Hi, our customers on site already carry our 20 V packs, and they keep asking to charge a phone and light the job from them. I'd like a battery power adaptor with a built-in LED work light. It slides onto the pack, which is also its foot. It needs 5 V at a USB-A port (1 A) and a USB-C port (2 A), and at least 350 lumens, from a pack at 15 to 21 V. Our separate charger (6.3 x 3.0 mm barrel plug, 21 V, 2.5 A) must be able to charge the pack through it. One finger should switch it, with under 5 N. The lamp must aim through at least 160° and stay where it's set; steps up to 35° are fine. Moving it should take 1 to 4 N at its far end.

Packed away, keep it within 120 x 85 x 60 mm and 200 g. People will lean on the lamp, so allow 50 N at its far end, and 35 N on a USB plug going in. It's for dry rooms at about 25 °C. The pack fixes the slide: 45 mm between rails 2.8 mm thick, and a roof 11.7 mm above their underside. The latch needs a pocket 7 mm long and 2.8 mm deep in that roof, with its catching face 70.5 mm from the end stop. Three contact blades, 0.7 to 0.8 mm thick, sit 12 mm to one side of centre and 4.5 and 12 mm to the other. They start 23 mm from the end stop and hang 8 mm below the roof. The pack ends at the stop.

We'll make 50,000 a year. We're a plastics moulder with stamping presses and an electronics bench. Our board shop can't make metal-core boards, and assembly is by hand.

---

## What the brief asks of the structure

- **Leaning on the lamp:** the far end comes out 88 mm from the hinge, so 50 N gives 50 x 88 = 4.4 N·m at the end of the swing.
- **Holding the lamp up:** I budget 168 g for the adaptor, under the 200 g limit. Even if all of it sat at the head's middle, 51 mm from the axis, it would need only 1.65 N x 51 = 84 N·mm.
- **Light:** I assume 80 lm/W through a diffusing lens. 350 lm then needs 4.4 W, so I take 5 W, for about 400 lm.
- **Current:** the ports give 15 W and the lamp takes 5 W, so about 22 W with losses. At 15 V that is 1.5 A. Charging at 2.5 A is the larger load on the contacts.

## Where the lamp goes, and what else I weighed

| Choice | Taken | Alternative | Why it loses |
|---|---|---|---|
| Lamp position | hinged at the rear, folded over the top: 52 mm high | beside the body | 73 + 48 = 121 mm wide, against 85 |
| | | flexible neck, 25 mm bend radius | a half turn from 24 mm up reaches 74 mm, against 60 |
| Holding the angle | ball in dimples | clamped friction washer | at 12 mm radius and 0.2 friction it needs 35 N of clamping, which plastic loses as it creeps |
| Body split | left and right halves | tray and lid | rails, ports and hinge bores would all lie across the mould's draw |
| Lamp cooling | ordinary board on an aluminium plate | cast aluminium head | twice the density of filled nylon, and we don't cast |

The height builds up from the pack. The slide's roof is at 11.7 mm and the floor's top at 13.4. The main board's top is at 19.8, and the 9 mm high charging socket on it needs a roof at 31.5. The head adds 20.5 above that.

The board stops at x = -30, ahead of the contacts' solder tabs, so the tabs can rise past its edge.

## A hinge that tightens without pinching

The head's drum is 18.6 mm wide and sits between barrels 19 mm apart. Inside it, a 6.2 mm post from the left half seats in a sleeve of the right half. The hinge screw pulls post and sleeve together, so the drum stays free. The drum turns on a collar at the left and in a bore at the right, with about 0.1 mm of radial play at each.

The lamp's leads run through the left barrel and the hollow drum. A moulded fork on each side pinches the 1.3 mm leads to 1.0, with slack between for half a turn.

## Seven positions and two end stops

A spring in the right barrel presses a 4 mm ball into dimples 30° apart on an 8.5 mm radius. I estimate 12 N from the spring. With 40° flanks it holds 12 x tan 40° x 8.5 = 86 N·mm before friction, above the 84 needed. That is 1 N at the tip; friction should bring it to about 2 N. The first dimple lies 1.5° past the folded position, so the ball presses the head down onto the base.

At full opening the load is shared by a stop at each end of the drum. With an equal share, the left one takes 2.2 N·m at 12 mm radius, or 183 N. It is an arc about 1.55 mm thick and 9.2 mm across, loaded 3.7 mm from its root, so it bends at about 30 MPa. Alone it would see about 60 MPa, past the yield of PC-ABS. Hence two stops.

## Keeping the rails from spreading

The two housing screws are 86 mm apart and both sit high, while the pack prises at the rails. Two snap hooks therefore tie the floor between them. Each reaches 14 mm past the seam and bends about 0.75 mm as it enters, a strain of about 1.4 %. Windows in the floor let a tool free them.

## Ports and button

The board sits in slotted ribs whose webs key into notches in its edges. A 35 N push on a USB plug lands on two webs of the right half. Either port is 8.5 mm from one web and 23 mm from the other, so the nearer web takes 35 x 23 / 31.5 = 25.6 N, nominally 25.6 / (1.2 x 1.6) = 13 MPa.

The button is a pad on a 0.9 mm arm, slit free from the left wall. The arm gives about 0.7 mm per newton. Its 0.35 mm of travel adds 0.5 N to the switch's 2.6 N, so 3.1 N in all.

## Light out, heat out

Ten 0.5 W LEDs sit in ten white cups behind an opal lens. They run as five strings of two on a step-down driver, with a 1 Ω resistor in each string to even their shares. Two LEDs need about 6 V, so the lamp keeps its 5 W on a pack at 15 V; strings of five need nearly 15 V and would dim below about 16.5 V. The lamp's leads carry 5 / 6 = 0.83 A. A metal-core board is out, so an FR4 board is taped to a black aluminium plate, with 5.9 mm of air between the plate and the tray's floor. Ten vents a side open just below the plate, with three more in the back. The fins stand proud of the side vents, so a hand round the head doesn't close them.

Two pips on the reflector bow the lens by 0.3 mm under the frame's lip. This clamps lens, reflector, board and plate without more screws.

The charging current passes an ideal diode, a transistor circuit of about 20 mΩ that also keeps the pack's voltage off the open socket. It sheds 2.5² x 0.02 = 0.125 W. A plain diode at 0.5 V would shed 1.25 W and might run near 135 °C, where FR4 stands only about 130 °C. With a tenth of the heat, the rise of 110 °C over the room falls to about 11 °C. This circuit, the lamp's driver and a 5 V step-down converter for the ports are to go in the main board's free middle, about 38 x 27 mm between the sockets. None of them is in the model yet, nor is the lamp's thermistor; their room and heat must be worked out before the board is released.

## Pieces, materials and processes

At 50,000 a year, moulds and strip tools suit the plastic and sheet-metal pieces.

| Piece | Material | Process | What it asks of the shape |
|---|---|---|---|
| Housing halves | PC-ABS | injection moulding along the hinge axis | 0.5° draft; rails, post and ports along the draw; slides for the hooks and their windows |
| Head shell | PA6-GF30 | injection moulding, side slides | tray opens toward the lens; drum ends and fins face the slides |
| Front frame | PC-ABS, silver paint | injection moulding | straight draw, cored corners |
| Lens | opal PC | injection moulding | flat plate, gate hidden under the frame |
| Reflector | white PC | injection moulding | tapered cups, polished steel |
| Contact block | PA6-GF30 V0 | moulded round the blades | straight draw |
| Blades (3) | brass C260, tinned | stamping | rounded corners, hole wider than the strip's thickness |
| Heat plate | aluminium 5052, black anodised | stamping, tumbling | flat blank, no burr under the tape |
| Boards (2) | FR4 | etching, placing, reflow | sockets at the edge |
| Detent spring | spring steel | coiling | closed ends |

**Bought:** 4 mm ball, four 2.2 x 8 screws, one 3 x 12 and one 3 x 14, USB-A, USB-C and charging sockets, tactile switch, 3 mm indicator, wire.

## Order of assembly

1. Solder the lamp's leads to the LED board and tape the board to the plate.
2. Feed the plug through the shell and its drum, then press the leads into the fork.
3. Stack plate, reflector, lens and frame; drive four screws.
4. Lay the left half on its outside. Slide the greased drum over the post and lay in the leads.
5. Solder three leads between the main board and the contact block's blades. Slide both in together and plug in the lamp.
6. Set the ball in a greased dimple. The right half comes down with the spring gripped in its tube.
7. Click the hooks home and drive two screws.

## Check against the brief

| Target | Verdict |
|---|---|
| 120 x 85 x 60 mm | met: 105.5 x 73 x 52 |
| 200 g | to be tested; I estimate about 130 g |
| 160° swing, steps up to 35° | met: 178.5°, steps of 28.5° and 30° |
| Stays where it's set | to be tested; 86 N·mm against 84, with about 2.5° of play |
| 1 to 4 N at the tip | to be tested; estimate 1.7 to 2.2 N |
| 50 N at the tip | open; the left stop bends at about 30 MPa if the share is equal, but at 60 if it meets first, and a corner of its face may reach yield. The share under tolerance, that corner and the pull on rails and hooks must be worked out, and the stop thickened if it yields, before testing |
| 35 N on a USB plug | to be tested, above all the solder joints; the nearer web bears about 13 MPa |
| Button under 5 N | to be tested; 3.1 N worked out |
| USB at 1 A and 2 A | open until the 5 V converter is designed; then to be tested |
| 350 lm from 15 to 21 V | open until the lamp's driver is designed; then to be tested; I estimate 400 lm throughout, as the strings need about 6 V of the 15 |
| Charging at 2.5 A | open until the ideal diode is designed; then to be tested, with its temperature |
| Fit on the pack | drawn to the given sizes; to be tested on packs |
| 50,000 a year | processes suit it; not costed |

**Weak spots, of which the first two stay open:**

- The plate may reach about 80 °C. From 85 °C a thermistor turns the lamp down, which a warm room or a long run folded can cause. If it dims at 25 °C, the plate or the vents must grow.
- The ball runs on moulded nylon, so grease and wear matter. If the hold fades in a cycling test, the dimples need a stamped steel insert.
- The open head hangs about 4 mm below the rails, which works only because the pack ends at the stop.

design.py (build123d, millimetres) builds the pieces and their assembly, and ends with product, the parts list, where each made piece names the folder of its shop programs. Its other words: bodies: what moves as one, the first standing still; joins: how the copies of a body hold; joints: a tree, each at 0 in the pose drawn; holds_by: the pair that keeps a setting, or hand, or load; flexible: thin and springy; stops: copies that meet at the end of a range; followers: pushed along until they touch; springs: their two ends; cables: drawn only; order: each copy with the way it comes from, and how far; show: about six seconds of the product at work; stands: false if it is held, hung or bolted down; mounted: what a wall, door or bench holds; limbs: a latch, tab or flap that bends as part of its piece; yearly: how many are made in a year; spec: the ratings, loads, sizes and flows of such a product. Part 1 of 2:

FILE: design.py
"""Battery power adaptor with a folding LED work light."""

from functools import cache
from math import cos, degrees, hypot, radians, sin, sqrt, tan

from build123d import *


WALL, RIB, DRAFT, PLAY = 2, 1.2, 0.5, 0.2

# Base. The hinge lies along y over x = 0; the halves meet at y = 0.
FRONT, REAR, HALF, TOP, HINGE_Z = -91, -7.5, 28.5, 31.5, 24
STEP_TOP, STEP_FOOT, LEDGE = -38.5, -31.5, HINGE_Z - 0.3
CHIN, HEEL, NOSE_HALF, NOSE_CUT, EDGE = 17, -73, 22, 6, 1.5
PAD_FRONT, PAD_KNEE, PAD_FOOT, PAD_HALF, PAD_TOP = -77.5, -29, -20, 18, 33.5
SKIRT_REAR, SKIRT_HALF, SKIRT_R, SKIRT_RIM, SKIRT_STEP = -9, 36.5, 12, 2, 4.5
BULGE_HALF, BULGE_TOP, CREASE = 33, 8.5, 15
PANEL_Y, PANEL = 28, [(-84, 17), (-29.5, 17), (-41, 29), (-82.5, 29)]
BARREL_R, BARREL_IN, BARREL_OUT = 14.5, 9.5, 27.5
DISH_R, DISH_FLAT, DISH_Y, DISH_BLEND = 11.5, 8, 25.5, 2
# Slide for a 20 V tool battery: 45 between the rails, and a recess for the battery's latch
RAIL_Y, RAIL_TOP, RAIL_LEAD, CHANNEL_TOP, FLOOR = 22.5, 2.8, 1.5, 11.7, 13.4
LATCH_X, LATCH_LONG, LATCH_TOP = -80, 7, 14.5
END_SCREW, END_SEAT, PILOT_3, CLEAR_3, HEAD_3 = (-86.2, 23.5), 2.5, 2.4, 3.2, 6.2
CLAMP_X, CLAMP_Y, CLAMP_Z, LEAD_D, PINCH = -25, 20, 19, 1.3, 1
TONGUE_T, TONGUE_LONG, TONGUE_PLAY = 1, 1.2, 0.1
# Two snap hooks tie the halves together in the floor, where the battery prises them apart
SNAP_XS, SNAP_WIDE, SNAP_T, SNAP_Z, SNAP_LONG, SNAP_TIP, BARB = (-60, -45), 9, 1.5, 12.9, 11, 14, 0.85

# Hinge and detent
TILT, SWING = 28.5, 150  # the head's angle, and how much further it opens
DRUM_HALF = BARREL_IN - PLAY
DRUM_BORE, DRUM_FACE, JOURNAL_R, COLLAR, COLLAR_BORE, RUN = 12.9, 12.5, 12.3, 2.5, 11.2, 0.1
POST_D, POST_END, SLEEVE_D = 6.2, 2, 9  # a longer post can't be cored, so a sleeve meets it
HINGE_SEAT = POST_END + WALL
# An open stop at each end of the drum shares 50 N at the head's tip; angles rise from +x toward +z
DOG_BORE, DOG_LONG, STOP_FACE = 10.3, 8, 3.4
LEFT_STOP, LEFT_DOG_ARC, STOP_RIB_ARC = -65, 45, 12
NECK_R, NECK_RIB_Y = 2.5, 8
DIMPLES, DIMPLE_STEP, DIMPLE_R, DIMPLE_D, DIMPLE_DEEP, DIMPLE_FLANK = 7, 30, 8.5, 3.4, 1.1, 40  # greased, as are the journals
BALL_D, BALL_PLAY, SPRING_D, SPRING_WIRE, SPRING_SEAT, SPRING_GRIP = 4, 0.2, 3.8, 0.6, 24, 0.08
BALL_Y = DRUM_FACE - DIMPLE_D / 2 * tan(radians(DIMPLE_FLANK)) + BALL_D / 2 / cos(radians(DIMPLE_FLANK))
BALL_LIFT = DRUM_FACE + BALL_D / 2 - BALL_Y
SPRING_FITTED = SPRING_SEAT - BALL_Y - sqrt((BALL_D / 2) ** 2 - (SPRING_D / 2 - SPRING_WIRE) ** 2)  # the ball nests in the end coil

# Main board, ports and button
BOARD_FRONT, BOARD_REAR, BOARD_HALF, BOARD_Z, BOARD_T = -83, -30, 25.7, 18.2, 1.6
BOARD_TOP = BOARD_Z + BOARD_T
BOARD_RIBS, RIB_Y, KEY_Y, KEY_PLAY, NOTCH = (-67, -35.5), 22, 24.6, 0.15, 1.7
BATTERY_PADS = (-32.3, 4.5, 4.6)  # x, middle y, pitch
LAMP_PLUG, PLUG_PITCH, PLUG_HIGH = (-39, 3.5), 2, 8  # JST PH, clear of the left half so that it is plugged from above
USB_A, USB_A_SHELL, USB_A_LONG = (-58.5, BOARD_TOP + 3.3), (13.1, 5.7), 14  # USB 2.0 Standard-A receptacle, flangeless
USB_C, USB_C_SHELL, USB_C_Y = (-44, BOARD_TOP + 1.65), (8.94, 3.16), 26.9  # USB Type-C receptacle
INDICATOR, INDICATOR_Y, INDICATOR_BEND = (-70, 23), 28.3, 6.6
# Socket for a 6.3 x 3.0 DC barrel plug; its nose comes through the wall, so that the plug seats fully
JACK, JACK_Y, JACK_WIDE, JACK_LONG, JACK_NOSE = (-51, BOARD_TOP + 4.5), 28.3, 11, 14, 8.4
# The sockets' stout legs: x from the middle, y from the face, hole
USB_A_LEGS = [(-6.57, 10.29, 2.3), (6.57, 10.29, 2.3)]
JACK_LEGS = [(0, 13.5, 2.4), (0, 7.5, 2.4), (-4.8, 10.5, 2.4)]
BUTTON_FRONT, BUTTON_REAR, BUTTON_ROOT, BUTTON_LOW, BUTTON_HIGH, ARM_TOP = -81.5, -75, -72.5, 20, 26, 28.5
BUTTON, SLIT = ((BUTTON_FRONT + BUTTON_REAR) / 2, (BUTTON_LOW + BUTTON_HIGH) / 2), 0.7
ARM_T, PIN_D, PIN_GAP = 0.9, 1.6, 0.1  # the arm gives about 0.7 mm a newton, so 0.3 of tolerance neither holds the switch on nor puts it out of reach
SWITCH, PLUNGER_Y, SWITCH_TRAVEL = (-77.9, BOARD_TOP + 4), 25.5, 0.25

# Contact block; the blades' heights count from the underside of its flange
BLOCK_X, BLOCK_Z, BLOCK_LONG, BLOCK_HALF, FLANGE, FLANGE_T = -26.5, FLOOR + PLAY, 14.6, 17, 2.2, 1.6
BLADE_YS, BLADE_T, BLADE_FRONT, BLADE_REAR, BLADE_LOW, SHOULDER = (-12, 4.5, 12), 0.76, -6, 5.5, -10, 0.4
TAB_X, TAB_Z, TAB_WIDE, TAB_HOLE = 1, 5.5, 4.5, 1.8

# Head, folded: x from its middle, z from the hinge's axis
HINGE_X, HEAD_LONG, HEAD_HALF, CORNER, HEAD_WALL = 47.5, 40.5, 24, 5, 1.6
BACK, RECESS, TRAY, SEAM_LOW, SEAM_HIGH = TOP - HINGE_Z, 10, 11.8, 17.5, 21.5
BAY_X, FLANK_X, FLANK_Y, WAIST_OUT, WAIST_IN, WAIST_Y = 27, 23.5, 20, 15.5, 10, 14.5
NOTCH_OUT, NOTCH_IN, NOTCH_X = 14, 10, 37
FINS, FIN_PITCH, FIN_T, FIN_KNEE, SILL_Y = 11, 4.8, 2, 15, 22
FRAME_INSET, FRAME_KNEE, FRAME_TOP, CROWN, LIP = 0.4, 24.5, 28, [(29.5, 18), (36, 11.5)], 1.6
SCREW_X, SCREW_Y, COUNTERBORE = 35, 17.5, 5
SCREW_SEAT, PILOT_2, CLEAR_2 = 20, 1.7, 2.4
LENS_Z, LENS_T = 24.5, 1.5
LUG, LUG_SIZE = (24, 17.05), (3, RIB)
# Two pips on the reflector bow the lens, which clamps the stack as a leaf spring through 0.3 of tolerance either way
PIP_X, PIP_D, BOW = 22.75, 2, 0.3
REFLECTOR_H, CUP_MOUTH, CUP_THROAT, LED_BOARD_T, BOND, PLATE_T = 4.7, 4, 2.7, 0.8, 0.1, 0.91
REFLECTOR_Z = LENS_Z - BOW - REFLECTOR_H
LED_BOARD_Z = REFLECTOR_Z - LED_BOARD_T
PLATE_Z = LED_BOARD_Z - BOND - PLATE_T
LEDS = [(x, y) for x in (-28, -17.5, 17.5, 28) for y in (-7.5, 7.5)] + [(-5.25, 0), (5.25, 0)]
PEGS, PEG_HOLE, PLATE_RIB = [(-23, 14), (23, -14)], 2, (19, 14.5)
LEAD_X, LEAD_PITCH, FORK_X, FORK_Z, FORK_PITCH = 31.5, 4.2, 28, 10, 2.6
WINDOW_X, WINDOW_WIDE = 33.5, 8.6  # passes the lamp's JST PHR-3 plug, 7.8 x 4.5
VENT_LOW, VENT_HIGH, VENT_WIDE = 12.2, 17, 2.4

SIDE = Plane.XZ  # extrudes from the seam toward the left wall
ACROSS = SIDE.offset(-30)
HINGE = SIDE.shift_origin((0, 0, HINGE_Z))
AXIAL = Plane((0, 0, HINGE_Z), x_dir=(1, 0, 0), z_dir=(0, 0, -1))  # radius, and depth from the seam
DRUM = Plane.XY.shift_origin((HINGE_X, 0, 0))  # radius, and y
DRUM_END = SIDE.offset(-DRUM_FACE).shift_origin((HINGE_X, DRUM_FACE, 0))
CUT, KEEP = Mode.SUBTRACT, Mode.INTERSECT


def pull(sketch, plane, depth, taper, mode):
    """Extrudes a sketch, backward if depth is negative; its walls lean in by taper."""
    for solid in extrude(sketch.sketch, depth, dir=plane.z_dir, mode=Mode.PRIVATE).solids():
        walls = [face for face in solid.faces() if abs(face.normal_at().dot(plane.z_dir)) < 0.5]
        add(solid.draft(walls, plane if depth > 0 else plane.reverse(), taper) if taper else solid, mode=mode)


def prism(plane, outline, depth, taper=0, mode=Mode.ADD, radius=0):
    with BuildSketch(plane) as sketch:
        Polygon(*outline, align=None)
        if radius:
            fillet(sketch.vertices(), radius)
    pull(sketch, plane, depth, taper, mode)


def rods(plane, places, d, depth, taper=0, mode=Mode.ADD):
    with BuildSketch(plane) as sketch, Locations(*places):
        Circle(d / 2)
    pull(sketch, plane, depth, taper, mode)


def turned(plane, profile, mode=Mode.ADD):
    """Revolves (radius, height) about the plane's y axis."""
    with BuildSketch(plane) as sketch:
        Polygon(*profile, align=None)
    revolve(sketch.sketch, Axis(plane.origin, plane.y_dir), mode=mode)


def level(z):
    return Plane.XY.offset(z)


def span(x0, x1, y0, y1):
    return [(x0, y0), (x1, y0), (x1, y1), (x0, y1)]


def around(centre, wide, high):
    x, y = centre
    return span(x - wide / 2, x + wide / 2, y - high / 2, y + high / 2)


def sector(start, arc):
    """A wedge about the origin that reaches past the barrel."""
    return [(0, 0), *[(2 * BARREL_R * cos(radians(a)), 2 * BARREL_R * sin(radians(a))) for a in (start, start + arc)]]


def fourfold(quarter):
    """A whole outline from its corners in the first quadrant, given clockwise."""
    half = quarter + [(x, -y) for x, y in reversed(quarter)]
    return half + [(-x, -y) for x, y in half]


def inset(outline, by):
    with BuildSketch() as sketch:
        Polygon(*outline, align=None)
        offset(amount=-by, kind=Kind.INTERSECTION)
    return [tuple(edge @ 0)[:2] for edge in sketch.wire().order_edges()]


# ---------------------------------------------------------------- base

def cut_nose(inward=0):
    """Takes off the front corner."""
    x, y, run = FRONT + inward, -NOSE_HALF, HALF - NOSE_HALF
    prism(level(-1), [(x - NOSE_CUT, y + run), (x + 3 * NOSE_CUT, y - 3 * run), (x - NOSE_CUT, y - 3 * run)], PAD_TOP + 1, mode=CUT)


@cache
def housing_skin():
    """The outside of a housing half, on the left of the seam."""
    with BuildPart() as skin:
        # Body, with a chamfer round its top
        prism(SIDE, [(HEEL, 0), (0, 0), (0, LEDGE), (STEP_FOOT, LEDGE), (STEP_TOP, TOP), (FRONT, TOP), (FRONT, CHIN)], HALF, DRAFT)
        prism(Plane.XY, [(5, 9), (REAR + 0.5, 9), (SKIRT_REAR, EDGE - HALF), (SKIRT_REAR - 10.5, -HALF - 2 * EDGE), (SKIRT_REAR - 10.5, -50), (5, -50)],
              TOP, mode=CUT, radius=3)
        cut_nose()
        chamfer([edge for edge in skin.edges() if edge.bounding_box().min.Z > LEDGE - 1 and edge.center().Y < -1 and edge.center().X < -BARREL_R
                 and (edge.center().Y < 0.1 - HALF or edge.center().X < FRONT + NOSE_CUT)], EDGE)
        fillet([edge for edge in skin.edges() if edge.center().Z > CHIN + 1 and edge.center().Y < -0.5 and edge.center().X < -BARREL_R], 1)
        # Skirt over the battery's rails
        with BuildPart() as skirt:
            for z, half in ((0, SKIRT_HALF), (SKIRT_RIM, SKIRT_HALF), (SKIRT_STEP, BULGE_HALF), (CREASE, BULGE_HALF)):
                with BuildSketch(level(z)), Locations((SKIRT_REAR - 60, 0)):
                    RectangleRounded(120 - 2 * (SKIRT_HALF - half), 2 * half, SKIRT_R - SKIRT_HALF + half)
            loft(ruled=True)
            fillet(skirt.edges().filter_by(lambda edge: min(abs(edge.center().Z - z) for z in (SKIRT_RIM, SKIRT_STEP)) < 0.01), 1)
            prism(Plane.YZ.offset(FRONT), [(-HALF, CREASE), (-BULGE_HALF, BULGE_TOP), (-SKIRT_HALF, BULGE_TOP), (-SKIRT_HALF, CREASE)], -FRONT, mode=CUT)
            prism(SIDE, [(HEEL, 0), (0, 0), (0, LEDGE), (FRONT, LEDGE), (FRONT, CHIN)], SKIRT_HALF + 1, DRAFT, KEEP)
            cut_nose()
        # Raised pad that the head folds over
        with BuildPart() as pad:
            prism(SIDE, [(PAD_FRONT, 20), (PAD_FOOT, 20), (PAD_FOOT, LEDGE - 0.5), (PAD_KNEE, PAD_TOP), (PAD_FRONT, PAD_TOP)], PAD_HALF, DRAFT)
            fillet(pad.edges().filter_by(lambda edge: abs(edge.center().X - PAD_KNEE) < 1), 6)
            fillet(pad.edges().group_by(Axis.Y)[0].sort_by(Axis.X)[0], 3)
            fillet([edge for edge in pad.edges() if edge.center().Y < -1 and edge.bounding_box().min.Z > 21], 0.8)
        # Barrel on its gusset, with a dished end
        turned(AXIAL, [(BARREL_R - PLAY, BARREL_OUT), (BARREL_R + 4, HALF + 1), (0, HALF + 1), (0, BARREL_OUT)], CUT)
        prism(SIDE, [(SKIRT_REAR - 1, 9.7), (-4.5, 10.5), (SKIRT_REAR - 1, 16)], BARREL_OUT - 0.5, DRAFT)
        turned(AXIAL, [(0, 0), (BARREL_R + 0.1, 0), (BARREL_R - 0.15, BARREL_OUT - 0.4), (BARREL_R - 0.55, BARREL_OUT), (0, BARREL_OUT)])
        turned(AXIAL, [(0, DISH_Y), (DISH_FLAT, DISH_Y), (DISH_R, BARREL_OUT), (0, BARREL_OUT)], CUT)
        fillet(skin.edges(Select.LAST).filter_by(GeomType.CIRCLE), DISH_BLEND)
    return skin.part


def hook(way):
    """Corners of the groove that takes one edge of the contact block's flange"""
    tip, under = BLOCK_X - way * (BLOCK_LONG / 2 + 2 * PLAY), BLOCK_Z + FLANGE_T + 0.25
    root = BLOCK_X - way * (BLOCK_LONG / 2 + FLANGE + 0.3)
    return [(root - way * RIB, FLOOR), (root - way * RIB, under + RIB), (tip, under + RIB), (tip, under), (root, under), (root, FLOOR)][::way]


@cache
def housing_room():
    """The hollow of a housing half: bay for the board, channel for the battery, space for the drum"""
    roof, shelf, pad_roof, wall_y, inner = TOP - WALL, LEDGE - WALL, PAD_TOP - WALL, HALF - WALL, BULGE_HALF - WALL
    latch_end, floor_t = LATCH_X + LATCH_LONG, FLOOR - CHANNEL_TOP
    with BuildPart() as room:
        prism(SIDE, [(FRONT + WALL, roof), (FRONT + WALL, CHIN + 1), (HEEL - 11, FLOOR),
                     (LATCH_X - floor_t, FLOOR), (LATCH_X - floor_t, LATCH_TOP + floor_t), (latch_end + 0.7, LATCH_TOP + floor_t), (latch_end + 3.5, FLOOR),
                     *hook(1), *hook(-1), (SKIRT_REAR, FLOOR), (SKIRT_REAR, shelf), (STEP_FOOT - 1, shelf), (STEP_TOP - 1, roof)], wall_y, DRAFT, radius=0.4)
        prism(SIDE, [(PAD_FRONT + WALL, 20), (PAD_FOOT - 1.3, 20), (PAD_FOOT - 1.3, shelf - 0.3), (PAD_KNEE - 0.3, pad_roof - 1.2),
                     (PAD_KNEE - 2.5, pad_roof), (PAD_FRONT + WALL, pad_roof)], PAD_HALF - WALL, DRAFT, radius=0.5)
        cut_nose(1.35 * WALL)
        turned(AXIAL, [(0, 0), (BARREL_R - 0.3, 0), (BARREL_R, wall_y - 1.5), (BARREL_R + 3, wall_y + PLAY), (0, wall_y + PLAY)], CUT)
        # Ribs with a flared slot for the board's edge
        slot_top = BOARD_TOP + PLAY
        for x in BOARD_RIBS:
            prism(SIDE.offset(RIB_Y), span(x - RIB / 2, x + RIB / 2, FLOOR - 1, TOP), HALF - RIB_Y, -DRAFT, CUT)
            prism(Plane.YZ.offset(x - RIB), [(-KEY_Y, BOARD_Z), (-RIB_Y - 1.2, BOARD_Z), (-RIB_Y, BOARD_Z - 1), (-RIB_Y, slot_top + 1),
                                             (-RIB_Y - 1.2, slot_top), (-KEY_Y, slot_top)], 2 * RIB)
        # Battery channel with its rail, the latch's recess, and the opening for the contact block
        with BuildPart():
            prism(Plane.YZ.offset(FRONT), [(0, -1), (-RAIL_Y, -1), (-RAIL_Y, RAIL_TOP), (-inner, RAIL_TOP + 0.1), (-inner, BULGE_TOP - 0.6),
                                           (-HALF, CHANNEL_TOP - 0.25), (0, CHANNEL_TOP)], -FRONT)
            prism(level(-1), [(FRONT, 0), (REAR - WALL, 0), (SKIRT_REAR - WALL, -25), (SKIRT_REAR - 5.5, -27), (SKIRT_REAR - 7.5, -29.5),
                              (SKIRT_REAR - 11, -inner), (FRONT, -inner)], TOP, mode=KEEP)
        # Lead-in at the rail's tip, on top and inside
        start, end = HEEL - 6, HEEL + 6
        prism(SIDE.offset(RAIL_Y - 1), [(start, RAIL_TOP - 2 * RAIL_LEAD + 0.5), (end, RAIL_TOP + 0.5), (start, RAIL_TOP + 0.5)], inner - RAIL_Y + 1, DRAFT)
        prism(level(-1), [(start, -RAIL_Y - 2 * RAIL_LEAD), (end, 0.5 - RAIL_Y), (start, 0.5 - RAIL_Y)], RAIL_TOP + 2)
        prism(SIDE, [(LATCH_X, LATCH_TOP - 4.5), (latch_end + 4.5, LATCH_TOP - 4.5), (latch_end, LATCH_TOP), (LATCH_X, LATCH_TOP)], wall_y, DRAFT, radius=0.5)
        prism(SIDE, around((BLOCK_X, FLOOR - 1), BLOCK_LONG + 3 * PLAY, 4), BLOCK_HALF + PLAY, DRAFT)
        rods(HINGE, [(0, 0)], 2 * BARREL_R + 1, BARREL_IN, DRAFT)
    return room.part


# Runs of the tongue in the seam: from x, to x, at z
TONGUES = [(FRONT + WALL + 1, PAD_FRONT, TOP - WALL), (PAD_FRONT + WALL + 1, PAD_KNEE - 4, PAD_TOP - WALL)]
REAR_TONGUE = (REAR - WALL, REAR - WALL + TONGUE_T, 2, 9)  # from x, to x, from z, to z


@cache
def left_skin():
    with BuildPart() as skin:
        add(housing_skin())
        # Sunk panel, the button's raised face, and the well for a USB-C plug
        prism(SIDE.offset(PANEL_Y), PANEL, 1, -30, CUT, radius=1)
        prism(SIDE.offset(PANEL_Y), inset(span(BUTTON_FRONT, BUTTON_REAR, BUTTON_LOW, BUTTON_HIGH), 0.6), HALF - PANEL_Y, 30, radius=1.1)
        prism(SIDE.offset(USB_C_Y), around(USB_C, 12.4, 6.5), PANEL_Y - USB_C_Y, -15, CUT, radius=2.6)
    return skin.part

def make_left_housing():
    wall = SIDE.offset(BOARD_HALF)
    with BuildPart() as left:
        add(left_skin())
        # Screw boss, backing for the USB-C well, and a fork that pinches the lamp's leads
        with BuildPart(mode=CUT):
            add(housing_room())
            rods(SIDE, [END_SCREW], 6, HALF, -DRAFT, CUT)
            prism(SIDE, around((END_SCREW[0] - 2, END_SCREW[1]), 4, 2.4), HALF, -DRAFT, CUT)
            prism(wall.offset(PLAY), around(USB_C, 14.8, 8.8), WALL, mode=CUT, radius=3)
            for low, high in ((FLOOR - 1, CLAMP_Z - PINCH / 2), (CLAMP_Z + PINCH / 2, LEDGE)):
                prism(SIDE.offset(CLAMP_Y), span(CLAMP_X - RIB / 2, CLAMP_X + RIB / 2, low, high), HALF - CLAMP_Y, -DRAFT, CUT)
        prism(Plane.YZ.offset(CLAMP_X - RIB), [(-CLAMP_Y, CLAMP_Z - LEAD_D), (-CLAMP_Y, CLAMP_Z + LEAD_D), (-CLAMP_Y - 2, CLAMP_Z)], 2 * RIB, mode=CUT)
        rods(SIDE, [END_SCREW], PILOT_3, NOSE_HALF + 1, DRAFT, CUT)
        for x0, x1, z in TONGUES:
            prism(SIDE, span(x0, x1, z, z + TONGUE_T), -TONGUE_LONG)
        prism(SIDE, span(*REAR_TONGUE), -TONGUE_LONG)
        # Snap hooks, each on a strip that runs back to the wall
        barb = SNAP_Z - BARB
        for x in SNAP_XS:
            with BuildPart():
                prism(SIDE.offset(-SNAP_TIP), span(x - SNAP_WIDE / 2 + 0.1, x + SNAP_WIDE / 2 - 0.1, barb - 1, SNAP_Z + SNAP_T - 0.1), SNAP_TIP + HALF - 1.5, -DRAFT)
                prism(Plane.YZ.offset(x - SNAP_WIDE), [(-HALF, SNAP_Z), (SNAP_LONG, SNAP_Z), (SNAP_LONG, barb), (SNAP_LONG + 0.6, barb), (SNAP_TIP, SNAP_Z + 0.2),
                                                       (SNAP_TIP, CREASE), (-HALF, CREASE)], 2 * SNAP_WIDE, mode=KEEP)
        # Collar that the drum turns on, its arc that runs on as the left open stop, the barrel's hollow, and the way for the leads
        mouth = HINGE.offset(BARREL_IN)
        with BuildPart():
            prism(mouth, sector(LEFT_STOP - LEFT_DOG_ARC, LEFT_DOG_ARC), -BARREL_IN, DRAFT)
            rods(mouth, [(0, 0)], 2 * BARREL_R, -COLLAR)
            rods(mouth, [(0, 0)], 2 * (DRUM_BORE - RUN), -BARREL_IN, DRAFT, KEEP)
        turned(AXIAL, [(0, 0), (COLLAR_BORE + 0.05, 0), (COLLAR_BORE - 0.2, BARREL_OUT - 2.3), (DISH_FLAT, DISH_Y - 1.8), (0, DISH_Y - 1.8)], CUT)
        prism(SIDE, span(-BARREL_R, -4.5, FLOOR, CLAMP_Z + 1), DISH_Y - WALL, DRAFT, CUT)
        # Hinge post with its rib
        rods(HINGE.offset(-POST_END), [(0, 0)], POST_D, POST_END + DISH_Y - 1, -DRAFT)
        prism(HINGE, span(-RIB / 2, RIB / 2, 0.7 - DRUM_BORE, 0), DISH_Y, -DRAFT)
        rods(HINGE.offset(-POST_END), [(0, 0)], PILOT_3, POST_END + DISH_Y - 2.5, DRAFT, CUT)
        # Ports, with a lead-in behind the two that the board's parts reach first
        for centre, (wide, high), radius in ((USB_A, USB_A_SHELL, 0.5), (USB_C, USB_C_SHELL, 1.4)):
            prism(wall, around(centre, wide + 2 * PLAY, high + 2 * PLAY), 3, mode=CUT, radius=radius)
        rods(wall, [INDICATOR], 3 + 2 * PLAY, 3, mode=CUT)
        behind = SIDE.offset(HALF - WALL + 0.6)
        prism(behind, around(USB_A, *[size + 2 * PLAY for size in USB_A_SHELL]), -0.7, -30, CUT, radius=0.5)
        rods(behind, [INDICATOR], 3 + 2 * PLAY, -0.7, -30, CUT)
        # Button: a thinned tab, freed by a slit, with a pin behind its middle
        prism(wall, span(BUTTON_FRONT - 0.5, BUTTON_ROOT, BUTTON_LOW - 0.5, ARM_TOP + 0.5), PANEL_Y - ARM_T - BOARD_HALF, mode=CUT, radius=0.5)
        with BuildSketch(wall):
            with BuildLine():
                FilletPolyline((BUTTON_ROOT, ARM_TOP), (BUTTON_FRONT, ARM_TOP), (BUTTON_FRONT, BUTTON_LOW), (BUTTON_REAR, BUTTON_LOW), (BUTTON_REAR, BUTTON_HIGH), radius=1.7)
                offset(amount=SLIT / 2)
            make_face()
            SlotCenterPoint((BUTTON_REAR + 0.4, BUTTON_HIGH), (BUTTON_ROOT, BUTTON_HIGH), SLIT)
        extrude(amount=4, mode=CUT)
        rods(SIDE.offset(PLUNGER_Y + PIN_GAP), [BUTTON], PIN_D, PANEL_Y - PLUNGER_Y - 0.5)
    return left.part


SNAP_WINDOWS = [(x - SNAP_WIDE / 2 - PLAY, x + SNAP_WIDE / 2 + PLAY, SNAP_LONG - 0.1, SNAP_TIP + 0.4) for x in SNAP_XS]


@cache
def right_skin():
    """Still on the left of the seam; the finished half is mirrored."""
    with BuildPart() as skin:
        add(housing_skin())
        rods(SIDE.offset(END_SEAT), [END_SCREW], HEAD_3, HALF, -DRAFT, CUT)
        rods(HINGE.offset(HINGE_SEAT), [(0, 0)], HEAD_3, BARREL_OUT, -DRAFT, CUT)
    return skin.part


def make_right_housing():
    bore, mouth = JOURNAL_R + RUN, HINGE.offset(DRUM_FACE + 0.3)
    with BuildPart() as right:
        add(right_skin())
        with BuildPart(mode=CUT):
            add(housing_room())
            rods(SIDE, [END_SCREW], HEAD_3 + 2.6, HALF, -DRAFT, CUT)
        # The barrel's hollow, the spring's tube on a web whose top is the open stop, and the sleeve that seats on the post
        with BuildPart(mode=CUT):
            turned(AXIAL, [(0, 0), (bore + 0.1, 0), (bore - 0.15, BARREL_OUT - WALL), (DISH_R - 0.3, BARREL_OUT - WALL), (DISH_FLAT, DISH_Y - 1.8), (0, DISH_Y - 1.8)])
            rods(mouth, [(DIMPLE_R, 0)], BALL_D + 2.6, BARREL_R, -DRAFT, CUT)
            prism(mouth, span(SLEEVE_D / 2 - 1, BARREL_R, -2.4, STOP_FACE), BARREL_R, -DRAFT, CUT)
        turned(AXIAL, [(0, 0.5), (SLEEVE_D / 2, 0.5), (SLEEVE_D / 2 + 0.25, DISH_Y - 1), (HEAD_3 / 2 + PLAY, DISH_Y - 1), (HEAD_3 / 2, HINGE_SEAT), (0, HINGE_SEAT)])
        rods(HINGE, [(0, 0)], POST_D + 2 * PLAY, POST_END, mode=CUT)
        # The ball's guide; its floor grips the spring's end coil, so that the spring stays in when the half is turned over
        guide, grip = (BALL_D + BALL_PLAY) / 2, (SPRING_D - SPRING_GRIP) / 2
        turned(AXIAL.shift_origin((DIMPLE_R, 0, HINGE_Z)), [(0, DRUM_FACE), (guide + 0.6, DRUM_FACE), (guide, DRUM_FACE + 0.6), (guide - 0.09, SPRING_SEAT - 1.2),
                                                            (grip, SPRING_SEAT - SPRING_WIRE), (grip, SPRING_SEAT), (0, SPRING_SEAT)], CUT)
        rods(SIDE, [END_SCREW, (0, HINGE_Z)], CLEAR_3, HINGE_SEAT + 1, mode=CUT)
        rods(SIDE.offset(BOARD_HALF), [JACK], JACK_NOSE + 2 * PLAY, 4, mode=CUT)
        # A bed for each snap hook, and the window that it catches in
        for x0, x1, y0, y1 in SNAP_WINDOWS:
            prism(SIDE, span(x0, x1, SNAP_Z - PLAY, FLOOR + 1), y1, DRAFT, CUT)
            prism(level(CHANNEL_TOP - 1), span(x0, x1, -y1, -y0), 3, mode=CUT)
        # Rebates for the tongues, and the seam's shadow line
        x0, x1, z0, z1 = REAR_TONGUE
        prism(SIDE, span(x0 - 1, x1 + TONGUE_PLAY, z0 - PLAY, z1 + PLAY), TONGUE_LONG + PLAY, mode=CUT)
        for x0, x1, z in TONGUES:
            prism(SIDE, span(x0 - PLAY, x1 + PLAY, z - 1, z + TONGUE_T + TONGUE_PLAY), TONGUE_LONG + PLAY, mode=CUT)
            prism(SIDE, span(x0 - 4, x1 + 4, z + 1, z + 3), PLAY, mode=CUT)
    return mirror(right.part, Plane.XZ)


def block_body():
    front, rear = -BLOCK_LONG / 2, BLOCK_LONG / 2
    with BuildPart() as block:
        prism(Plane.XY, around((0, 0), BLOCK_LONG + 2 * FLANGE, 2 * (BLOCK_HALF + FLANGE)), FLANGE_T, radius=1)
        # Back wall with a cheek at each end, and a holder and a ridge for each blade
        with BuildSketch() as walls:
            Polygon(*span(rear - 1.8, rear, -BLOCK_HALF, BLOCK_HALF), align=None)
            with Locations(*[(rear - 2.4, y) for y in BLADE_YS]):
                Rectangle(4.8, 3.2)
            with GridLocations(0, 2 * BLOCK_HALF - FLANGE_T, 1, 2):
                Rectangle(BLOCK_LONG, FLANGE_T)
            fillet(walls.vertices(), 0.4)
        extrude(amount=BLADE_LOW - 1, taper=DRAFT)
        for y in BLADE_YS:
            prism(Plane.XY, span(front, rear - 1, y - 1.4, y + 1.4), CHANNEL_TOP - BLOCK_Z)
    return block.part


def make_contact_block():
    with BuildPart() as block:
        add(block_body())
        with Locations(*[(0, y) for y in BLADE_YS]):
            add(make_blade(), mode=CUT)
    return block.part


BLADE = [(BLADE_FRONT, SHOULDER), (BLADE_FRONT, BLADE_LOW + 2), (BLADE_FRONT + 2, BLADE_LOW), (BLADE_REAR, BLADE_LOW), (BLADE_REAR, SHOULDER),
         (TAB_X + TAB_WIDE / 2, SHOULDER), (TAB_X + TAB_WIDE / 2, TAB_Z + TAB_WIDE / 2),
         (TAB_X - TAB_WIDE / 2, TAB_Z + TAB_WIDE / 2), (TAB_X - TAB_WIDE / 2, SHOULDER)]


def make_blade():
    with BuildPart() as blade:
        prism(SIDE.offset(-BLADE_T / 2), BLADE, BLADE_T, radius=0.5)
        rods(SIDE.offset(-1), [(TAB_X, TAB_Z)], TAB_HOLE, 2, mode=CUT)
    return blade.part


def make_main_board():
    with BuildPart() as board:
        with BuildSketch():
            Polygon(*span(BOARD_FRONT, BOARD_REAR, -BOARD_HALF, BOARD_HALF), align=None)
            with Locations(*[(x, side * BOARD_HALF) for x in BOARD_RIBS for side in (-1, 1)]):
                RectangleRounded(NOTCH, 2 * (BOARD_HALF - KEY_Y + KEY_PLAY), 0.5, mode=CUT)
        extrude(amount=BOARD_T)
        for x, y, d in USB_A_LEGS:
            rods(Plane.XY, [(USB_A[0] + x, y - PANEL_Y)], d, BOARD_T, mode=CUT)
        for x, y, d in JACK_LEGS:
            rods(Plane.XY, [(JACK[0] - x, JACK_Y - y)], d, BOARD_T, mode=CUT)
    return board.part


# ---------------------------------------------------------------- head

CORNERS = [(HEAD_LONG - CORNER, HEAD_HALF), (HEAD_LONG, HEAD_HALF - CORNER)]
WAIST = [(WAIST_IN, WAIST_Y), (WAIST_OUT, FLANK_Y)]
OCTAGON = fourfold(CORNERS)
WAISTED = fourfold([*WAIST, (FLANK_X, FLANK_Y), (FLANK_X + HEAD_HALF - FLANK_Y, HEAD_HALF), *CORNERS, (HEAD_LONG, NOTCH_OUT), (NOTCH_X, NOTCH_IN)])
LENS_SEAT = inset(fourfold([*WAIST, (NOTCH_X - 7, FLANK_Y), (NOTCH_X, FLANK_Y - 7)]), 2.1)
LENS = inset(LENS_SEAT, PLAY)
SCREWS = fourfold([(SCREW_X, SCREW_Y)])
LUGS = fourfold([LUG])
SEAM_LINE = [(-50, SEAM_LOW), (-BAY_X, SEAM_LOW), (-FLANK_X, SEAM_HIGH), (FLANK_X, SEAM_HIGH), (BAY_X, SEAM_LOW), (50, SEAM_LOW)]
CHEEK_TOP, CHEEK_FOOT = HINGE_X + STEP_TOP + 0.4, HINGE_X + STEP_FOOT
UNDERSIDE = [(-50, BACK), (CHEEK_TOP, BACK), (CHEEK_FOOT, 0), (70, 0)]


@cache
def fin_bay():
    """What is taken from the head's left side round its fins, with a vent in each gap between them."""
    outside, top = SIDE.offset(HEAD_HALF + 1), FRAME_KNEE
    with BuildPart() as bay:
        for rise, floor, taper in ((1, SILL_Y, 0), (TRAY - BACK - PLAY, FLANK_Y, DRAFT)):
            prism(outside, [(-BAY_X, top), (-BAY_X, BACK + rise), (CHEEK_TOP + 0.4 * rise, BACK + rise), (CHEEK_FOOT + 0.4 * rise, rise), (BAY_X, rise), (BAY_X, top)],
                  floor - HEAD_HALF - 1, taper)
        prism(outside, span(-WAIST_OUT - 1, WAIST_OUT + 1, TRAY, top), WAIST_Y - HEAD_HALF - 1, DRAFT)
        prism(Plane.XY, WAISTED, FRAME_TOP, mode=CUT)
        with BuildPart(mode=CUT):
            for k in range(FINS):
                prism(SIDE.offset(WAIST_Y - 1), around(((k - FINS // 2) * FIN_PITCH, SEAM_LOW / 2 - 0.4), FIN_T, SEAM_LOW + 1), 12, DRAFT, radius=0.5)
            prism(Plane.YZ.offset(-BAY_X), [(-HEAD_HALF, FIN_KNEE), (1 - SILL_Y, SEAM_LOW + 1), (-HEAD_HALF - 3, SEAM_LOW + 1), (-HEAD_HALF - 3, FIN_KNEE)], 2 * BAY_X, mode=CUT)
        with BuildPart():
            for k in range(FINS - 1):
                x = (k + 1 - FINS / 2) * FIN_PITCH
                prism(SIDE.offset(FLANK_Y + 0.5), span(x - VENT_WIDE / 2, x + VENT_WIDE / 2, VENT_LOW, VENT_HIGH), -FLANK_Y)
            prism(Plane.XY, inset(WAISTED, HEAD_WALL + 0.5), FRAME_TOP, mode=CUT)
    return bay.part


@cache
def stop_dog():
    """An arc of the journal's rim that runs on into the right barrel, and meets its web when the head is fully open"""
    tip = DRUM_FACE + DOG_LONG
    with BuildPart() as dog:
        turned(DRUM, [(DOG_BORE, DRUM_FACE), (JOURNAL_R - 0.05, DRUM_FACE), (JOURNAL_R - 0.15, tip), (DOG_BORE + 0.1, tip)])
        prism(DRUM_END.rotated((0, -TILT - SWING, 0)), span(-4, BARREL_R, STOP_FACE, BARREL_R), -DOG_LONG, DRAFT, KEEP)
    return dog.part


@cache
def drum_ends():
    """What is taken from the head at the left and at the right of its drum"""
    clear, out, web, hole = BARREL_R + 0.4, HEAD_HALF + 1, DRUM_FACE - 2.4, SLEEVE_D / 2 + 0.4
    with BuildPart() as left:
        turned(DRUM, [(0, -out), (clear + 0.15, -out), (clear, -DRUM_HALF), (DRUM_BORE, -DRUM_HALF), (DRUM_BORE - 0.15, DRUM_HALF - 1.8),
                      (JOURNAL_R - 1.7, DRUM_HALF - 1.8), (JOURNAL_R - 1.75, web), (0, web)])
        # Rib that meets the left housing's stop
        rib_end = DRUM_END.offset(DRUM_FACE + BARREL_IN - COLLAR - 2 * PLAY)
        with BuildPart(mode=CUT):
            prism(rib_end, sector(LEFT_STOP + TILT + SWING, STOP_RIB_ARC), -2 * DRUM_HALF, -DRAFT)
            rods(rib_end, [(0, 0)], 2 * (COLLAR_BORE - PLAY), -2 * DRUM_HALF, DRAFT, CUT)
    with BuildPart() as right:
        turned(DRUM, [(0, out), (clear + 0.15, out), (clear, DRUM_HALF), (JOURNAL_R, DRUM_HALF), (JOURNAL_R - 0.05, DRUM_FACE), (hole, DRUM_FACE), (hole, web), (0, web)])
        with Locations(DRUM_END.offset(DIMPLE_DEEP / 2)), PolarLocations(DIMPLE_R, DIMPLES, TILT - DIMPLE_STEP, DIMPLES * DIMPLE_STEP):
            Cone(DIMPLE_D / 2, DIMPLE_D / 2 - DIMPLE_DEEP / tan(radians(DIMPLE_FLANK)), DIMPLE_DEEP)
        add(stop_dog(), mode=CUT)
    return left.part, right.part


@cache
def back_recess():
    """The hollow in the head's back that takes the base's pad, and three vents beyond it"""
    with BuildPart() as recess:
        for z, room, end in ((RECESS, 0.4, PAD_KNEE + 0.2), (-1, 0.6, PAD_FOOT + 2)):
            with BuildSketch(level(z)):
                Polygon(*span(HINGE_X + PAD_FRONT - room - 0.5, HINGE_X + end, -PAD_HALF - room, PAD_HALF + room), align=None)
        loft(ruled=True)
        for y in (-6, 0, 6):
            prism(level(BACK - 1), around((4.8 - HEAD_LONG, y), 5.6, 2.2), 3.2, DRAFT)
    return recess.part


def make_head_shell():
    low, step, rim = BACK + HEAD_WALL, HINGE_X + PAD_FRONT - 1 - HEAD_WALL, level(SEAM_HIGH)
    with BuildPart() as shell:
        prism(Plane.XY, inset(OCTAGON, -0.15), SEAM_HIGH, DRAFT, radius=1)
        prism(ACROSS, UNDERSIDE + [(70, SEAM_LOW)] + SEAM_LINE[::-1], 60, mode=KEEP)
        rods(DRUM_END, [(0, 0)], 2 * BARREL_R, DRUM_FACE + DRUM_HALF)
        add(stop_dog())
        # Blend from the end wall into the drum
        neck, x = SIDE.offset(-DRUM_HALF), HEAD_LONG - 0.05 + NECK_R
        z = sqrt((BARREL_R - 0.05 + NECK_R) ** 2 - (HINGE_X - x) ** 2)
        with BuildPart():
            prism(neck, [(HEAD_LONG - 1, 0), (HINGE_X, 0), (x, z), (HEAD_LONG - 1, z)], 2 * DRUM_HALF)
            rods(neck, [(x, z)], 2 * NECK_R, 2 * DRUM_HALF, mode=CUT)
        add([fin_bay(), mirror(fin_bay(), Plane.XZ, Mode.PRIVATE), *drum_ends(), back_recess()], mode=CUT)
        # Inside of the tray, a pocket in each end, and the leads' walled way into the drum, which the frame covers
        with BuildPart(mode=CUT):
            prism(rim, inset(WAISTED, HEAD_WALL), -SEAM_HIGH, DRAFT, radius=0.6)
            for end in (-1, 1):
                prism(rim, around((end * (NOTCH_X + 1.1), 0), 2.2, 2 * NOTCH_IN - 1), -SEAM_HIGH, DRAFT, radius=0.5)
            prism(ACROSS, [(-50, FRAME_TOP), (-50, low), (step, low), (step, TRAY), (HINGE_X + PAD_KNEE + 0.9, TRAY),
                           (HINGE_X + PAD_FOOT + HEAD_WALL, HEAD_WALL), (50, HEAD_WALL), (50, FRAME_TOP)], 60, mode=KEEP)
            rods(ACROSS, [(HINGE_X, 0)], 2 * (BARREL_R + 0.5 + HEAD_WALL), 60, mode=CUT)
            prism(level(SEAM_LOW), around((NOTCH_X, 0), RIB, WINDOW_WIDE + 2 * RIB), -SEAM_LOW, -DRAFT, CUT)
            prism(rim, around((WINDOW_X, 0), 6, WINDOW_WIDE), HEAD_WALL - SEAM_HIGH, DRAFT, radius=0.5)
            # Screw bosses tied to the corners, ribs from the drum to the tray, and ribs under the heat plate
            for way in (-1, 1):
                prism(level(PLATE_Z - 2), around((FORK_X - 0.5, way * NECK_RIB_Y), 18, RIB), 2 - PLATE_Z, -DRAFT, CUT)
            rods(level(SEAM_LOW), SCREWS, 4.4, -SEAM_LOW, -DRAFT, CUT)
            for x, y in SCREWS:
                prism(Plane((x, y, SEAM_LOW), x_dir=(x / SCREW_X, y / SCREW_Y, 0)), span(0, 5, -RIB / 2, RIB / 2), -SEAM_LOW, -DRAFT, CUT)
            for centre in fourfold([PLATE_RIB]):
                prism(level(PLATE_Z), around(centre, RIB, 10), -PLATE_Z, -DRAFT, CUT)
            # Fork that pinches the leads
            prism(level(FORK_Z + 2), around((FORK_X, 0), RIB, 4 * FORK_PITCH - PINCH), -FORK_Z - 2, -DRAFT, CUT)
            for way in (-1, 0, 1):
                prism(level(FORK_Z - 1), around((FORK_X, way * FORK_PITCH), 2 * RIB, PINCH), 3, -DRAFT)
        rods(level(SEAM_LOW), SCREWS, PILOT_2, -6.4, mode=CUT)
    return shell.part

@cache
def frame_skin():
    with BuildPart() as skin:
        prism(level(SEAM_LOW), inset(WAISTED, FRAME_INSET), FRAME_TOP - SEAM_LOW, 2.5, radius=1)
        with BuildPart(mode=KEEP):
            for z, outline in ((SEAM_LOW, OCTAGON), (FRAME_KNEE, OCTAGON), (FRAME_TOP, fourfold(CROWN))):
                with BuildSketch(level(z)):
                    Polygon(*outline, align=None)
            loft(ruled=True)
        fillet(skin.edges().group_by(Axis.Z)[-1], 0.4)
        rods(level(SCREW_SEAT), SCREWS, COUNTERBORE, FRAME_TOP - SCREW_SEAT, -1, CUT)
        prism(level(LENS_Z + LENS_T), inset(LENS_SEAT, LIP), FRAME_TOP - LENS_Z - LENS_T, -5, CUT, radius=1)
    return skin.part


def make_frame():
    seam = level(SEAM_LOW)
    core = [(FLANK_X - 1, FLANK_Y - 4), (FLANK_X + 4.5, HEAD_HALF - 2.2), (SCREW_X - 3.7, HEAD_HALF - 2.2), (SCREW_X - 3.7, SCREW_Y - 3.5)]
    with BuildPart() as frame:
        add(frame_skin())
        prism(ACROSS, SEAM_LINE + [(50, 0), (-50, 0)], 60, mode=CUT)
        # Seat for the lens, and cored corners
        prism(seam, inset(LENS_SEAT, -0.1), LENS_Z + LENS_T - SEAM_LOW, DRAFT, CUT, radius=0.5)
        for a, b in fourfold([(1, 1)]):
            prism(seam, [(a * x, b * y) for x, y in core], FRAME_KNEE - 0.5 - SEAM_LOW, DRAFT, CUT, radius=0.5)
        rods(seam, SCREWS, CLEAR_2, SCREW_SEAT - SEAM_LOW, mode=CUT)
    return frame.part


def make_lens():
    with BuildPart() as lens:
        prism(Plane.XY, LENS, LENS_T, radius=0.5)
        for lug in LUGS:
            prism(Plane.XY, around(lug, LUG_SIZE[0] + 2 * PLAY, LUG_SIZE[1] + 0.3), LENS_T, mode=CUT)
    return lens.part


def make_reflector():
    upright = (Align.CENTER, Align.CENTER, Align.MIN)
    with BuildPart() as reflector:
        prism(Plane.XY, LENS, REFLECTOR_H, DRAFT, radius=1)
        prism(Plane.XY, inset(LENS, RIB), REFLECTOR_H - RIB, DRAFT, CUT, radius=0.5)
        with Locations(*LEDS):
            Cone(CUP_THROAT + 1.1, CUP_MOUTH + 1.1, REFLECTOR_H, align=upright)
            Cone(CUP_THROAT, CUP_MOUTH, REFLECTOR_H, align=upright, mode=CUT)
        for lug in LUGS:
            prism(level(REFLECTOR_H), around(lug, *LUG_SIZE), LENS_T - PLAY)
        rods(level(REFLECTOR_H), [(-PIP_X, 0), (PIP_X, 0)], PIP_D, 2 * BOW, 30)
        rods(Plane.XY, PEGS, PEG_HOLE + 0.6, REFLECTOR_H - RIB, -DRAFT)
        rods(Plane.XY, PEGS, PEG_HOLE - 2 * PLAY, PLATE_Z - REFLECTOR_Z)
    return reflector.part


def make_led_board():
    with BuildPart() as board:
        prism(Plane.XY, LENS, LED_BOARD_T, radius=1)
        rods(Plane.XY, PEGS, PEG_HOLE, LED_BOARD_T, mode=CUT)
    return board.part


def plate_outline():
    """The lens's outline, with a bight for the leads."""
    end = max(x for x, y in LENS)
    k = next(k for k, (x, y) in enumerate(LENS) if min(x, LENS[k - 1][0]) > end - 0.01)
    way = (LEAD_PITCH + 2) * (1 if LENS[k][1] > 0 else -1)
    return LENS[:k] + [(end, -way), (LEAD_X - 3, -way), (LEAD_X - 3, way), (end, way)] + LENS[k:]


def make_heat_plate():
    """Black, so that it radiates to the shell."""
    with BuildPart() as plate:
        prism(Plane.XY, plate_outline(), PLATE_T, radius=1)
        rods(Plane.XY, PEGS, PEG_HOLE, PLATE_T, mode=CUT)
    return plate.part


# ---------------------------------------------------------------- spring and bought parts

def make_spring():
    with BuildPart() as spring:
        with BuildSketch():
            Circle(SPRING_D / 2)
            Circle(SPRING_D / 2 - SPRING_WIRE, mode=CUT)
        extrude(amount=SPRING_FITTED)
    return spring.part


def make_ball():
    with BuildPart() as ball:
        Sphere(BALL_D / 2)
    return ball.part


def make_screw(d, length):
    with BuildPart() as screw:
        turned(Plane.XZ, [(0, -length), (0.1 * d, -length), (d / 2, 0.8 * d - length), (d / 2, 0), (0.95 * d, 0), (0.95 * d, 0.48 * d), (0.63 * d, 0.83 * d), (0, 0.83 * d)])
        with Locations((0, 0, 0.83 * d)):
            Box(d, 0.25 * d, d, mode=CUT)
            Box(0.25 * d, d, d, mode=CUT)
    return screw.part


# The board's own pieces stand on z = 0 and look toward -y, with their face at y = 0.
# Their legs are clipped 1 below the board, and the thin ones are left off


def make_usb_a():
    centre = (0, USB_A[1] - BOARD_TOP)
    with BuildPart() as socket:
        prism(SIDE, around(centre, *USB_A_SHELL), -USB_A_LONG, radius=0.5)
        prism(SIDE.offset(-4), span(-6, 6, 0, 1), 4 - USB_A_LONG)
        for x, y, d in USB_A_LEGS:
            prism(level(1.5), around((0.97 * x, y), 0.3, d - 0.5), -BOARD_T - 2.3)
        prism(SIDE, around(centre, 12.5, 5.12), -9, mode=CUT, radius=0.3)
        prism(SIDE.offset(-0.6), around((0, centre[1] + 1), 11.1, 1.84), -9)
    return socket.part


def make_usb_c():
    centre = (0, USB_C[1] - BOARD_TOP)
    with BuildPart() as socket:
        prism(SIDE, around(centre, *USB_C_SHELL), -6.8, radius=1.3)
        prism(SIDE.offset(-2), span(-3.2, 3.2, 0, 0.3), -4.8)
        prism(SIDE, around(centre, 8.34, 2.56), -6.2, mode=CUT, radius=1.1)
        prism(SIDE.offset(-1.5), around(centre, 6.7, 0.7), -5)
    return socket.part


def make_jack():
    centre = [(0, JACK[1] - BOARD_TOP)]
    with BuildPart() as jack:
        prism(SIDE.offset(-WALL), around(centre[0], JACK_WIDE, 2 * centre[0][1]), WALL - JACK_LONG)
        rods(SIDE, centre, JACK_NOSE, -WALL)
        for x, y, d in JACK_LEGS:
            prism(level(1), around((0.95 * x, y), 0.4, d - 0.7), -BOARD_T - 1.8)
        rods(SIDE, centre, 6.7, -9.5, mode=CUT)
        rods(SIDE.offset(-1), centre, 2.9, -9)
    return jack.part


def make_indicator():
    high, back, front = INDICATOR[1] - BOARD_TOP, INDICATOR_BEND + 0.25, INDICATOR_BEND - 0.25
    with BuildPart() as led:
        rods(SIDE, [(0, high)], 3, -4.3)
        fillet(led.edges().filter_by(GeomType.CIRCLE).sort_by(Axis.Y)[0], 1.4)
        rods(SIDE.offset(-4.3), [(0, high)], 3.8, -1)
        for x in (-1.27, 1.27):
            prism(Plane.YZ.offset(x - 0.25), [(5.3, high + 0.25), (back, high + 0.25), (back, 0), (front, 0), (front, high - 0.25), (5.3, high - 0.25)], 0.5)
    return led.part


def make_switch():
    centre = (0, SWITCH[1] - BOARD_TOP)
    with BuildPart() as switch:
        prism(SIDE.offset(-0.6), around(centre, 7.2, 6), -3.5)
        for x in (-3.45, 3.45):
            prism(Plane.YZ.offset(x - 0.15), span(0.6, 7.3, 0, 4), 0.3)
        rods(SIDE, [centre], 3.6, -2, mode=CUT)
    return switch.part


def make_plunger():
    with BuildPart() as plunger:
        rods(SIDE, [(0, SWITCH[1] - BOARD_TOP)], 3.5, SWITCH_TRAVEL - 2)
    return plunger.part


HEAD = Pos(0, 0, HINGE_Z) * Rot(0, TILT, 0) * Pos(-HINGE_X, 0, 0)
ALONG_Y = Rot(-90, 0, 0)

if __name__ == "__main__":
    blade, frame_screw = make_blade(), make_screw(2.2, 8)
    assembly = Compound(children=[
        Location() * make_left_housing(),  # Left housing-1
        Location() * make_right_housing(),  # Right housing-1
        Pos(BLOCK_X, 0, BLOCK_Z) * make_contact_block(),  # Contact block-1
        *[Pos(BLOCK_X, y, BLOCK_Z) * blade for y in BLADE_YS],  # Blade
        Pos(0, 0, BOARD_Z) * make_main_board(),  # Main board-1
        Pos(USB_A[0], -PANEL_Y, BOARD_TOP) * make_usb_a(),  # USB-A socket-1
        Pos(USB_C[0], -USB_C_Y, BOARD_TOP) * make_usb_c(),  # USB-C socket-1
        Pos(JACK[0], JACK_Y, BOARD_TOP) * Rot(0, 0, 180) * make_jack(),  # Charging socket-1
        Pos(INDICATOR[0], -INDICATOR_Y, BOARD_TOP) * make_indicator(),  # Indicator LED-1
        Pos(SWITCH[0], -PLUNGER_Y, BOARD_TOP) * make_switch(),  # Switch-1
        Pos(SWITCH[0], -PLUNGER_Y, BOARD_TOP) * make_plunger(),  # Switch plunger-1
        Pos(DIMPLE_R, BALL_Y, HINGE_Z) * make_ball(),  # Detent ball-1
        Pos(DIMPLE_R, SPRING_SEAT - SPRING_FITTED, HINGE_Z) * ALONG_Y * make_spring(),  # Detent spring-1
        Pos(0, HINGE_SEAT, HINGE_Z) * ALONG_Y * make_screw(3, 12),  # Hinge screw-1
        Pos(END_SCREW[0], END_SEAT, END_SCREW[1]) * ALONG_Y * make_screw(3, 14),  # Housing screw-1
        HEAD * make_head_shell(),  # Head shell-1
        HEAD * Pos(0, 0, PLATE_Z) * make_heat_plate(),  # Heat plate-1
        HEAD * Pos(0, 0, LED_BOARD_Z) * make_led_board(),  # LED board-1
        HEAD * Pos(0, 0, REFLECTOR_Z) * make_reflector(),  # Reflector-1
        HEAD * Pos(0, 0, LENS_Z) * make_lens(),  # Lens-1
        HEAD * make_frame(),  # Front frame-1
        *[HEAD * Pos(x, y, SCREW_SEAT) * frame_screw for x, y in SCREWS],  # Frame screw
    ])


def in_head(x, y, z):
    return list((HEAD * Pos(x, y, z)).position)


def lamp_lead(way, finish):
    """From the plug on the main board to the LED board: held in a fork at each side of the hinge, with slack for half a turn between."""
    x, y = LAMP_PLUG[0] + way * PLUG_PITCH, LAMP_PLUG[1]
    lane, apart = -CLAMP_Y - 3.6 + 1.4 * way, 1.4 * way
    return {"d": LEAD_D, "finish": finish, "through": [
        ["base", [x, y, BOARD_TOP + PLUG_HIGH], [0, 0, 1]],
        ["base", [x + 4, y - 11, BOARD_TOP + PLUG_HIGH - 0.5], [0.3, -1, -0.6]],
        ["base", [BOARD_REAR - 2.5 + apart, -PAD_HALF + 4, BOARD_TOP + 1.1], [0.3, -1, -0.1]],
        ["base", [BOARD_REAR + 0.5 + apart, lane + 3, BOARD_TOP + 0.9], [0.5, -1, -0.1]],
        ["base", [CLAMP_X, lane, CLAMP_Z], [1, 0, 0]],
        ["base", [-BARREL_R + 4.5, lane + 3, CLAMP_Z - 0.5], [1, 0.3, 0.2]],
        ["base", [-7 + apart, lane + 4.5, HINGE_Z + 1], [0.3, 0.2, 1]],
        ["base", [4, lane + 7.5, HINGE_Z + 7 - apart], [0.5, 1, 0]],
        ["head", in_head(HINGE_X - 8, apart - 2, 4 + apart), [-0.3, 1, 0.4]],
        ["head", in_head(WINDOW_X + 0.5, way * FORK_PITCH, 6), [-0.5, 0, 1]],
        ["head", in_head(FORK_X, way * FORK_PITCH, FORK_Z), [-ALONG[0], 0, -ALONG[2]]],
        ["head", in_head(FORK_X - 1, way * LEAD_PITCH, FORK_Z + 4.5), ALONG],
        ["head", in_head(LEAD_X, way * LEAD_PITCH, LED_BOARD_Z), UP]]}


def battery_lead(k, finish):
    x, y, pitch = BATTERY_PADS
    return {"d": 1.6, "finish": finish, "through": [
        ["base", [BLOCK_X + TAB_X, BLADE_YS[k], BLOCK_Z + TAB_Z], [0, 0, 1]],
        ["base", [x + 3, (BLADE_YS[k] + y + (k - 1) * pitch) / 2, BOARD_TOP + 4.5], [-1, 0, 0]],
        ["base", [x, y + (k - 1) * pitch, BOARD_TOP], [0, 0, -1]]]}


UP = [sin(radians(TILT)), 0, cos(radians(TILT))]
ALONG = [UP[2], 0, -UP[0]]
ON_BOARD = ["USB-A socket-1", "USB-C socket-1", "Charging socket-1", "Indicator LED-1", "Switch-1"]
HALVES = ["Left housing-1", "Right housing-1"]
BLADES = [f"Blade-{k + 1}" for k in range(len(BLADE_YS))]
FRAME_SCREWS = [f"Frame screw-{k + 1}" for k in range(len(SCREWS))]
ARM = (BUTTON_REAR, (BUTTON_HIGH + ARM_TOP) / 2)
REACH = (ARM[0] - BUTTON[0], ARM[1] - BUTTON[1])
PRESS = round(degrees((PIN_GAP + SWITCH_TRAVEL) / (hypot(*REACH) + PIN_D / 2)), 1)  # until the switch bottoms
TACT = "tactile switch 6 x 6, right angle, through-hole, 2.6 N, 12 V 50 mA"
